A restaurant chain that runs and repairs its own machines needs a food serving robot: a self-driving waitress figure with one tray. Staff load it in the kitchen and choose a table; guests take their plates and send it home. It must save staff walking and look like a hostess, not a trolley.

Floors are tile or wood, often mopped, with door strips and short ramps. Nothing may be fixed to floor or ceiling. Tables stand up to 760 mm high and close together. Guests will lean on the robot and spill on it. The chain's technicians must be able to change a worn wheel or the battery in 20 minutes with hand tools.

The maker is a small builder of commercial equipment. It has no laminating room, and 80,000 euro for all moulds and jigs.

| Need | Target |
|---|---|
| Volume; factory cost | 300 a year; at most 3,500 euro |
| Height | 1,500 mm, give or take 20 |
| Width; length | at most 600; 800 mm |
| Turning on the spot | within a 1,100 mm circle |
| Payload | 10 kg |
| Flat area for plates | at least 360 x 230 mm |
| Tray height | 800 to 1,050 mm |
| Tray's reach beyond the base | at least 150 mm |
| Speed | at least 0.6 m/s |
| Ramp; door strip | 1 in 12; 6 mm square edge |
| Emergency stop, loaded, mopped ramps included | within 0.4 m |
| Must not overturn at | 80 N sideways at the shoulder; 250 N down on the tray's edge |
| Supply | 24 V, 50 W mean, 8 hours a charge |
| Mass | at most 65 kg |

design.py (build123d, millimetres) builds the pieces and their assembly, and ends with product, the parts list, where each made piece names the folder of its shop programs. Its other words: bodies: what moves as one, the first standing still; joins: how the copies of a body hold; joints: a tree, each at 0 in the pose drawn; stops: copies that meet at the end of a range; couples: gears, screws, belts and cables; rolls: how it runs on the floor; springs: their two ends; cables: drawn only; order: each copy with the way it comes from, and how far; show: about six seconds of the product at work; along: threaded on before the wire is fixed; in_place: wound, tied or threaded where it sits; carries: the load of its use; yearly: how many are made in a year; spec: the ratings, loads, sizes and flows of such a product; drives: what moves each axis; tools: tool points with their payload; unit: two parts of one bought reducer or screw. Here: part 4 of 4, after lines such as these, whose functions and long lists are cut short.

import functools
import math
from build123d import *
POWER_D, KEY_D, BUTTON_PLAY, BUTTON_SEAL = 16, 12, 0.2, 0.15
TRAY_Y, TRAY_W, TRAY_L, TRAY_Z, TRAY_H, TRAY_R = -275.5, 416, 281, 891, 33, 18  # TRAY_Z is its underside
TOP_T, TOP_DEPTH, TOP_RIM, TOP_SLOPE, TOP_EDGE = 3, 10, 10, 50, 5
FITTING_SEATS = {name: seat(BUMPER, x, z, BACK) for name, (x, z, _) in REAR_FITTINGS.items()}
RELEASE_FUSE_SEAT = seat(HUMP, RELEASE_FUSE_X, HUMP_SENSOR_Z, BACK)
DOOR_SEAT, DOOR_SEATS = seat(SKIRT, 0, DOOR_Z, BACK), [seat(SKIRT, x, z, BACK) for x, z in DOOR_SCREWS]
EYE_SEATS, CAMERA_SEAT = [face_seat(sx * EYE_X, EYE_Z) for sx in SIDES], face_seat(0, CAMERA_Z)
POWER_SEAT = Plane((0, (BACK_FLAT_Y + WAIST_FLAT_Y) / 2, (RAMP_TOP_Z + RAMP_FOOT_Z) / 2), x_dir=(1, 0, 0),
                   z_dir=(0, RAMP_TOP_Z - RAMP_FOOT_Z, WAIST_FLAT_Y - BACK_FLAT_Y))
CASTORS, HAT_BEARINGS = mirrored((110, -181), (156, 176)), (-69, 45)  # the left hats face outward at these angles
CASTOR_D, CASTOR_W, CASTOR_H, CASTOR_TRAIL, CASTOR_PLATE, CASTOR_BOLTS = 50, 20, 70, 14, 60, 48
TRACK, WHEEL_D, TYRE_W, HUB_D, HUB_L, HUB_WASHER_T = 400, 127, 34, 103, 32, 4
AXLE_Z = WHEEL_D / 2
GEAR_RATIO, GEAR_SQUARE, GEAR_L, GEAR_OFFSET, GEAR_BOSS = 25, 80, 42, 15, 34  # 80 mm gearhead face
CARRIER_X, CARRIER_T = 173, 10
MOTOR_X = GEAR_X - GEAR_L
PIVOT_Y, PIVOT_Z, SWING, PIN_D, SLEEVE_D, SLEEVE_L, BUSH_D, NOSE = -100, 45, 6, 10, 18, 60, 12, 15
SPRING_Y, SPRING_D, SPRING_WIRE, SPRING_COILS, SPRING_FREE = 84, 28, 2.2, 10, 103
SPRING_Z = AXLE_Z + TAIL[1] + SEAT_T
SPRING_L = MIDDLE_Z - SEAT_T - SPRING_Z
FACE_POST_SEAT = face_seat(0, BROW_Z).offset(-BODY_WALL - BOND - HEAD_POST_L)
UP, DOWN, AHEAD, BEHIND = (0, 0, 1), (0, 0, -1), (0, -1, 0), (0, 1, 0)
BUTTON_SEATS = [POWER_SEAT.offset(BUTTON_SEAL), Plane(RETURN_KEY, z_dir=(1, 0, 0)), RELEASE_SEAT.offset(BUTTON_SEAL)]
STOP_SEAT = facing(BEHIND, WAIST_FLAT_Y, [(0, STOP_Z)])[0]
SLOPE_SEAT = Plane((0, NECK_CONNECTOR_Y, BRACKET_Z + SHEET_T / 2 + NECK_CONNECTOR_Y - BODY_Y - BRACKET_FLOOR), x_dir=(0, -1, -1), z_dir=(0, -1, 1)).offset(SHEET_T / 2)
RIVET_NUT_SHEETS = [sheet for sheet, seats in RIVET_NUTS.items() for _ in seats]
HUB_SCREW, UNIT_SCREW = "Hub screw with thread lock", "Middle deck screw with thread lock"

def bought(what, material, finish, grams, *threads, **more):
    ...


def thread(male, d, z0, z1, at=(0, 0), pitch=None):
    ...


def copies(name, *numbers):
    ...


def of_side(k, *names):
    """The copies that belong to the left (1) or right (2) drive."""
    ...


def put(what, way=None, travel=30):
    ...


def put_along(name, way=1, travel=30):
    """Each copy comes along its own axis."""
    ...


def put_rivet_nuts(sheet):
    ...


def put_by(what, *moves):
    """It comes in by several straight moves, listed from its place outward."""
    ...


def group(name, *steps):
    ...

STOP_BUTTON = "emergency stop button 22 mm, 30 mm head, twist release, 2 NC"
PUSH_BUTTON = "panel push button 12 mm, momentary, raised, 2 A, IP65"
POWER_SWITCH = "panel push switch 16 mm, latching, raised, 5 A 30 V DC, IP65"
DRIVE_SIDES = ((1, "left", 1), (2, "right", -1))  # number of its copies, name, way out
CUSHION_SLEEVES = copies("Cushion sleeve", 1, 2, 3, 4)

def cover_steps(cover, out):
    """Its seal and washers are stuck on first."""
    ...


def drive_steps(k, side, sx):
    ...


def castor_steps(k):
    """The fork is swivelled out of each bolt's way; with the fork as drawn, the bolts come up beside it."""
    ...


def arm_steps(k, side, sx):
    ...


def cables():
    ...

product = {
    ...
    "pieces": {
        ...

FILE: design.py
        "Emergency stop head": bought(STOP_BUTTON, "PA6", "red plastic", 9),
        "Emergency stop nut": bought(STOP_BUTTON, "PA6", "grey plastic", 4, thread(False, 22, -8, -2, pitch=1.5)),
        "Emergency stop contacts": bought(STOP_BUTTON, "PA6", "grey plastic", 28),
        "Power button": bought(POWER_SWITCH, "stainless steel 304", "stainless steel", 14, thread(True, POWER_D, 0, -12, pitch=1)),
        "Power button cap": bought(POWER_SWITCH, "stainless steel 304", "stainless steel", 1.7),
        "Power button nut": bought("panel nut M16 x 1, 19 across flats", "brass", "nickel", 2.8, thread(False, POWER_D, 0, 3, pitch=1)),
        **{key: bought(PUSH_BUTTON, "stainless steel 304", "stainless steel", 5, thread(True, KEY_D, 0, -12, pitch=0.75)) for key in ("Return key", "Brake release key")},
        **{cap: bought(PUSH_BUTTON, "stainless steel 304", "stainless steel", 0.8) for cap in ("Return key cap", "Brake release key cap")},
        "Push button nut": bought("panel nut M12 x 0.75", "brass", "nickel", 1.1, thread(False, 12, 0, 3, pitch=0.75)),
        "Scarf": bought("neck scarf, 500 square", "fabric", "#2b2f4d fabric", 25)},
    "bodies": {
        "frame": ["Bottom plate-1"],
        **{f"{side} carrier": [f"Pivot bush-{k}", f"Pivot bush-{k + 2}", *of_side(
            k, "Carrier", "Pivot sleeve", "Gearbox", "Motor stator", "Motor brake", "Encoder", "Gearbox screw", "Spring seat", "Lower seat screw")] for k, side, _ in DRIVE_SIDES},
        **{f"{side} wheel": of_side(k, "Gearbox output", "Wheel key", "Hub", "Tyre", "Hub washer", HUB_SCREW) for k, side, _ in DRIVE_SIDES},
        **{f"{side} rotor": [f"Motor rotor-{k}"] for k, side, _ in DRIVE_SIDES},
        **{f"castor {part} {k}": [f"Castor {part}-{k}"] for part in ("fork", "wheel") for k in (1, 2, 3, 4)},
        "stop head": ["Emergency stop head-1"], "power cap": ["Power button cap-1"], "return cap": ["Return key cap-1"], "release cap": ["Brake release key cap-1"]},
    "joins": [
        # MIG fillet welds, and TIG at the ends of the tray's rails
        *[[f"Pivot sleeve-{k}", f"Carrier-{k}", "weld"] for k in (1, 2)],
        *[[f"{a}-{k}", f"{b}-1", "weld"] for k in (1, 2) for a, b in (
            ("Upright", "Foot plate"), ("Upright", "Waist plate"), ("Back strap", "Spine"), ("Arm socket", "Spine"))],
        *[[copy, other, join] for copy in copies("Tray rail") for other, join in (("Tray carrier-1", "weld"), ("Tray floor-1", "glue"))],
        ["Spine-1", "Waist flange-1", "weld"], ["Neck plate-1", "Spine-1", "weld"],
        ["Hand plate-1", "Left arm support-1", "weld"], ["Hand plate-2", "Right arm support-1", "weld"],
        *[[f"Pivot bush-{k + j}", f"Pivot sleeve-{k}", "press"] for k in (1, 2) for j in (0, 2)],
        *[[copy, f"Castor bracket-{k // 4 + 1}", "press"] for k, copy in enumerate(copies("Castor nut"))],
        *[[copy, "Waist plate-1", "press"] for copy in copies("Waist dowel")], ["Charge socket cap-1", "Charge socket-1", "press"],
        *[[f"Arm pin-{k}", other, "press"] for k, side, _ in DRIVE_SIDES for other in (f"Arm socket-{k}", f"{side.capitalize()} arm support-1")],
        *[[copy, "Top deck-1", "press"] for copy in copies("Board standoff")],
        *[[copy, "Head bracket-1", "press"] for copy in copies("Eye standoff")],
        *[[copy, deck, "snap"] for name, deck in (("Grommet", "Middle deck-1"), ("Deck grommet", "Top deck-1")) for copy in copies(name)],
        *[[sleeve, cushion, "press"] for sleeve, cushion in zip(CUSHION_SLEEVES, copies("Cushion"))], ["Wrist sleeve-1", "Tray floor-1", "press"],
        *[[copy, "Middle deck-1", "glue"] for copy in (*copies("Brake connector"), "Sensor splitter-1")],
        *[[copy, f"{cover}-1", "glue"] for cover in ("Hatch", "Door") for copy in (f"{cover} seal-1", *copies(f"{cover} washer"))],
        *[[f"{name} grommet-1", panel, "snap"] for name, panel in (("Waist", "Waist plate-1"), ("Neck", "Neck plate-1"), ("Head", "Head bracket-1"))],
        *[[copy, "Battery-1", "glue"] for copy in copies("Battery pad")],
        *[[copy, "Skirt ring-1", "glue"] for copy in copies("Skirt pad")],
        *[[copy, sheet, "crimp"] for copy, sheet in zip(copies("Rivet nut"), RIVET_NUT_SHEETS)],
        # The shells' seams are bonded over strips with methacrylate; the back of the head comes off
        *[[f"{a}-1", f"{b}-1", "glue"] for a, b in (
            ("Skirt front", "Skirt back"), ("Hem band", "Upper tier"), ("Hem band", "Skirt front"), ("Hem band", "Skirt back"), ("Torso front", "Torso back"),
            ("Head front", "Head base"), ("Crown strip", "Head front"), ("Face post", "Head front"), ("Visor", "Head front"), ("Screen tape", "Back panel"),
            ("Touch screen", "Screen tape"), ("Tray floor", "Tray carrier"), ("Cable splitter", "Tray floor"), ("Cable duct", "Tray carrier"),
            ("Neck connector", "Head bracket"), ("Camera", "Head front"))],
        *[[f"{name} strip-{k}", f"{shell} {half}-1", "glue"] for name, shell in (("Skirt", "Skirt"), ("Side", "Torso"), ("Shoulder", "Torso")) for half in ("front", "back") for k in (1, 2)],
        *[[f"{name} strip-{k}", f"{side.capitalize()} arm {half}-1", "glue"] for name in ("Elbow", "Arm") for half in ("inner", "outer") for k, side, _ in DRIVE_SIDES],
        *[[f"Cheek strip-{k}", "Head front-1", "glue"] for k in (1, 2)],
        *[[f"{side} arm inner-1", other, "glue"] for side in ("Left", "Right") for other in (f"{side} arm outer-1", "Torso front-1", "Torso back-1")],
        *[[copy, "Head front-1", "glue"] for copy in copies("Eye")],
        *[["Tray top-1", copy, "rests"] for copy in copies("Tray rail")],
        *[["Scarf-1", f"Torso {half}-1", "rests"] for half in ("front", "back")]],  # it is knotted round the neck
    "joints": [
        *[joint for _, side, sx in DRIVE_SIDES for joint in (
            {"name": f"{side} suspension", "type": "hinge", "on": "frame", "moves": f"{side} carrier", "at": [sx * CARRIER_X, PIVOT_Y, PIVOT_Z], "axis": [1, 0, 0], "range": [-SWING, SWING]},
            {"name": f"{side} wheel", "type": "hinge", "on": f"{side} carrier", "moves": f"{side} wheel", "at": [sx * TRACK / 2, 0, AXLE_Z], "axis": [1, 0, 0]},
            {"name": f"{side} rotor", "type": "hinge", "on": f"{side} carrier", "moves": f"{side} rotor", "at": [sx * MOTOR_X, 0, AXLE_Z + GEAR_OFFSET], "axis": [1, 0, 0]})],
        *[joint for k, (x, y) in enumerate(CASTORS, 1) for joint in (
            {"name": f"castor swivel {k}", "type": "hinge", "on": "frame", "moves": f"castor fork {k}", "at": [x, y, CASTOR_H], "axis": [0, 0, 1]},
            {"name": f"castor wheel {k}", "type": "hinge", "on": f"castor fork {k}", "moves": f"castor wheel {k}", "at": [x, y + CASTOR_TRAIL, CASTOR_D / 2], "axis": [1, 0, 0]})],
        # The stop button latches when pressed, and a twist frees it; only its stroke is a joint
        {"name": "emergency stop", "type": "slide", "on": "frame", "moves": "stop head", "at": list(STOP_SEAT.position), "axis": list(AHEAD), "range": [0, 5]},
        *[{"name": name, "type": "slide", "on": "frame", "moves": body, "at": list(place.origin), "axis": list(-place.z_dir), "range": [0, 1.5]}
          for name, body, place in zip(("power button", "return key", "brake release"), ("power cap", "return cap", "release cap"), BUTTON_SEATS)]],
    "stops": [{"joint": f"{side} suspension", "at": at, "between": [f"Carrier-{k}", f"Rubber stop-{k + j}"]} for k, side, _ in DRIVE_SIDES for at, j in ((-SWING, 0), (SWING, 2))],
    "couples": [{"follows": f"{side} rotor", "drive": f"{side} wheel", "ratio": GEAR_RATIO, "between": [f"Motor rotor-{k}", f"Gearbox output-{k}"], "unit": True} for k, side, _ in DRIVE_SIDES],
    "drives": [{"joint": f"{side} wheel", "by": [f"Motor stator-{k}", f"Motor rotor-{k}"], "rated": 3.8, "peak": 7.5, "speed": 720, "brake": True} for k, side, _ in DRIVE_SIDES],
    "springs": [{"copy": f"Spring-{k}", "from": [f"{side} carrier", [sx * CARRIER_X, SPRING_Y, SPRING_Z]], "to": ["frame", [sx * CARRIER_X, SPRING_Y, SPRING_Z + SPRING_L]]}
                for k, side, sx in DRIVE_SIDES],
    "rolls": {"along": list(AHEAD), "wheels": [*[[f"{side} wheel", f"Tyre-{k}"] for k, side, _ in DRIVE_SIDES], *[[f"castor wheel {k}", f"Castor wheel-{k}"] for k in (1, 2, 3, 4)]]},
    "tools": [{"on": "Tray top-1", "at": [0, TRAY_Y, TRAY_Z + TRAY_H - TOP_DEPTH], "payload_kg": 10}],
    "carries": [{"on": ["Tray top-1"], "newtons": 100}],
    "cables": cables(),
    # The screws of the running gear, from castors to pillars, and the studs of the cover posts and the head post go in with medium thread lock.
    # The studs of the panel posts pass through the torso's ABS, and take a low-strength cyanoacrylate lock that is made for plastics.
    # The skirt with its tier, and the torso with its frame and arms, are each bonded, filled, sanded and painted before anything electric goes in.
    # For service: castors and wheels come out from below, through their wells; the battery slides out through the hatch; the door reaches the top deck, its two plugs and
    # the four foot screws. With the plugs dropped through their bushings, the figure lifts off with the top deck and lays the middle deck open.
    # The back panel opens the torso and reaches the waist plug; one screw opens the head and reaches the neck connector.
    # Under the head, the tie rod's nut frees the upper body, whose open waist reaches the three buttons. The tray's top lifts off for washing.
    "order": [
        put("Bottom plate-1"), *[step for k in (1, 2, 3, 4) for step in castor_steps(k)],
        put(copies("Pivot bracket"), UP, 10), put(copies("Pivot bracket screw"), UP, 60), put(copies("Rubber stop", 1, 2), UP, 10), put(copies("Rubber stop screw", 1, 2), UP),
        put(copies("Glide") + copies("Rear glide"), DOWN, 10), put(copies("Glide screw"), DOWN, 15), put(copies("Drop sensor"), DOWN), put(copies("Fitting nut", 5, 6), UP),
        put(copies("Counterweight"), UP, 10), put(copies("Counterweight screw"), DOWN), put("Charge diode-1", UP, 10), put(copies("Diode screw"), UP),
        put("Battery-1", UP, 10), put(copies("Battery pad"), UP, 10), put(copies("Battery clamp"), UP, 130), put(copies("Battery clamp screw"), UP),
        *[step for side in DRIVE_SIDES for step in drive_steps(*side)],
        put(copies("Pillar", 1, 2, 3, 4), UP, 130), put(copies("Pillar screw", 1, 2, 3, 4), DOWN), put(copies("Pillar stud"), UP), put(copies("Spring"), UP),
        group("lidar", put("Lidar bracket-1"), put("Lidar-1", UP, 10), put(copies("Lidar screw"), DOWN, 15)),
        group("middle deck", put("Middle deck-1"), put(copies("Spring seat", 3, 4) + copies("Rubber stop", 3, 4), DOWN, 10),
              put(copies("Upper seat screw") + copies("Rubber stop screw", 3, 4), DOWN), put([*copies("Grommet"), *copies("Brake connector"), "Sensor splitter-1"], UP, 10),
              put(["Motor driver-1", "Motor driver-2", "Motor relay-1", "Motor relay-2", "Terminal block-1", "Converter-1"], UP, 10), put(copies(UNIT_SCREW), UP, 45),
              put("@lidar", UP, 10), put(copies("Lidar bracket screw"), UP), put(copies("Cover post"), UP)),
        put("@middle deck", UP, 40), put(copies("Pillar", 5, 6, 7, 8), UP, 40),
        group("bumper", put("Bumper-1"), *put_rivet_nuts("Bumper-1"), *put_along("Rear sensor"), *put_along("Rear sensor nut", -1),
              *[step for copy, nut_copy, place in zip(("Circuit breaker-1", "Fuse holder-1", "Charge fuse holder-1", ["Charge socket-1", "Charge socket cap-1"], "Release fuse holder-1"),
                                                      (*copies("Fitting nut", 1, 2, 3), "Charge socket nut-1", "Fitting nut-4"), (*FITTING_SEATS.values(), RELEASE_FUSE_SEAT))
                for step in (put(copy, place.z_dir, 45), put(nut_copy, -place.z_dir, 40))]),
        put("@bumper", UP, 280), put("Slot roof-1", UP, 90), put(copies("Cover screw"), UP),
        group("ring", put("Skirt ring-1"), *put_rivet_nuts("Skirt ring-1"), *put_along("Skirt pad", -1, 10)),
        group("top deck", put("Top deck-1"), put(copies("Board standoff"), DOWN, 15), put("@ring", UP, 10), put(copies("Ring screw"), UP),
              put(copies("Deck grommet"), UP, 10), *[put([f"Deck connector-{k}", f"Deck plug-{k}"], UP, 10) for k in (1, 2)], put(["Computer-1", "Amplifier-1", "Main board-1"], UP, 10),
              put(copies("Top deck screw") + copies("Board screw") + copies("Connector screw", 3, 4, 5, 6), UP, 45)),
        put("@top deck", UP, 20),
        group("lower frame", put("Foot plate-1"), put(copies("Upright"), UP, 10), put("Waist plate-1", UP, 10), put(copies("Waist dowel"), UP, 15), put("Waist grommet-1", UP, 20)),
        put("@lower frame", UP, 50), put(copies("Foot screw", 1, 2, 3, 4), UP), put("Tie rod-1", UP, 20), put("Tie rod nut-1", DOWN, 15),
        group("skirt", put("Upper tier-1"), put("Hem band-1", DOWN, 115), put("Skirt front-1", AHEAD, 60), put(["Skirt strip-1", "Skirt strip-2"], BEHIND, 30),
              put("Skirt back-1", BEHIND, 60), *put_rivet_nuts("Skirt back-1")),
        put("@skirt", UP, 1030), *put_along("Skirt screw"),
        group("upper body", put("Waist flange-1"), put("Spine-1", UP, 10), put("Neck plate-1", UP, 10), *put_along("Arm socket", travel=10), put(copies("Back strap"), BEHIND, 10),
              put("Torso back-1", BEHIND, 100), put(copies("Panel post"), BEHIND, 15), put([f"{name} strip-{k}" for name in ("Side", "Shoulder") for k in (1, 2)], AHEAD),
              put("Torso front-1", AHEAD, 70), *[step for side in DRIVE_SIDES for step in arm_steps(*side)], put(copies("Arm pin"), BEHIND, 60), put(copies("Arm set screw"), BEHIND, 60),
              put(["Power button-1", "Power button cap-1"], POWER_SEAT.z_dir, 35), put_by("Power button nut-1", POWER_SEAT.z_dir * -26, (0, 0, -130)),
              put(["Brake release key-1", "Brake release key cap-1"], POWER_SEAT.z_dir), put_by("Push button nut-2", POWER_SEAT.z_dir * -22, (0, 0, -130)),
              put(["Emergency stop body-1", "Emergency stop head-1"], BEHIND, 20), put_by("Emergency stop nut-1", (0, -12, 0), (0, 0, -90)),
              put_by("Emergency stop contacts-1", (0, -5, 0), (0, 0, -90)), put(["Waist connector-1", "Waist plug-1"], BEHIND, 50), put(copies("Connector screw", 1, 2), BEHIND, 50),
              put("Neck grommet-1", UP, 15), put(copies("Cushion"), UP, 40), put(CUSHION_SLEEVES, UP, 25)),
        put("@upper body", UP, 450), put("Tie rod washer-1", UP, 20), put("Tie rod lock nut-1", UP, 20),
        group("face", put("Head front-1"), put(["Crown strip-1", "Cheek strip-1", "Cheek strip-2"], BEHIND, 20), put("Face post-1", BEHIND, 130),
              put("Visor-1", AHEAD, 60), *put_along("Eye", travel=10), put("Camera-1", CAMERA_SEAT.z_dir, 20)),
        group("head", put("Head base-1"), put("Head bracket-1", UP, 10), put(copies("Head bracket screw"), UP), put([*copies("Eye standoff"), "Head grommet-1"], BEHIND, 15),
              put("Neck connector-1", SLOPE_SEAT.z_dir, 10),
              put(copies("Eye board"), AHEAD, 10), put(copies("Eye board screw"), AHEAD, 15), put("@face", AHEAD, 120), put_by("Face screw-1", FACE_POST_SEAT.z_dir * -140, (0, 0, 200)),
              put(copies("Speaker"), BEHIND, 40), put(copies("Speaker screw"), BEHIND, 15), put("Head post-1", BEHIND, 15), put("Head post nut-1", AHEAD, 10)),
        put("@head", UP, 20), put(copies("Neck screw"), UP), put("Head back-1", BEHIND, 120), put("Head screw-1", BEHIND, 15),
        group("tray", put("Tray carrier-1"), put(copies("Tray rail"), DOWN, 25), put("Tray floor-1", DOWN, 10), put("Cable duct-1", UP, 25), put(["Tray sensor-1", *copies("Floor sensor")], DOWN, 10),
              put(copies("Sensor screw"), UP), put(["Return key-1", "Return key cap-1"], (1, 0, 0)), put("Push button nut-1", (-1, 0, 0)), put(["Wrist sleeve-1", "Cable splitter-1"], UP)),
        put("@tray", UP, 15), put(copies("Tray washer"), UP), put(copies("Tray screw"), UP), put("Tray top-1", UP, 20),
        group("back panel", put("Back panel-1"), put("Screen tape-1", AHEAD), put("Touch screen-1", AHEAD)), put("@back panel", BEHIND), put(copies("Panel screw"), BEHIND, 15),
        *cover_steps("Hatch", BEHIND), *cover_steps("Door", DOOR_SEAT.z_dir), {"put": ["Scarf-1"], "in_place": "tied"}],
    "show": [{"light": True, "seconds": 0.5}, {"move": {"roll": 900}, "seconds": 2.4}, {"move": {"return key": 1.5}, "seconds": 0.4}, {"move": {"return key": 0}, "seconds": 0.3},
             {"move": {"roll": 780, **{f"castor swivel {k}": 180 for k in (1, 2, 3, 4)}}, "seconds": 0.8}, {"move": {"roll": 550}, "seconds": 1.6}],
    "spec": {"grams": 50000,
             "size": [None, None, 1500], "volts": 24, "watts": 50, "run_hours": 8},
}
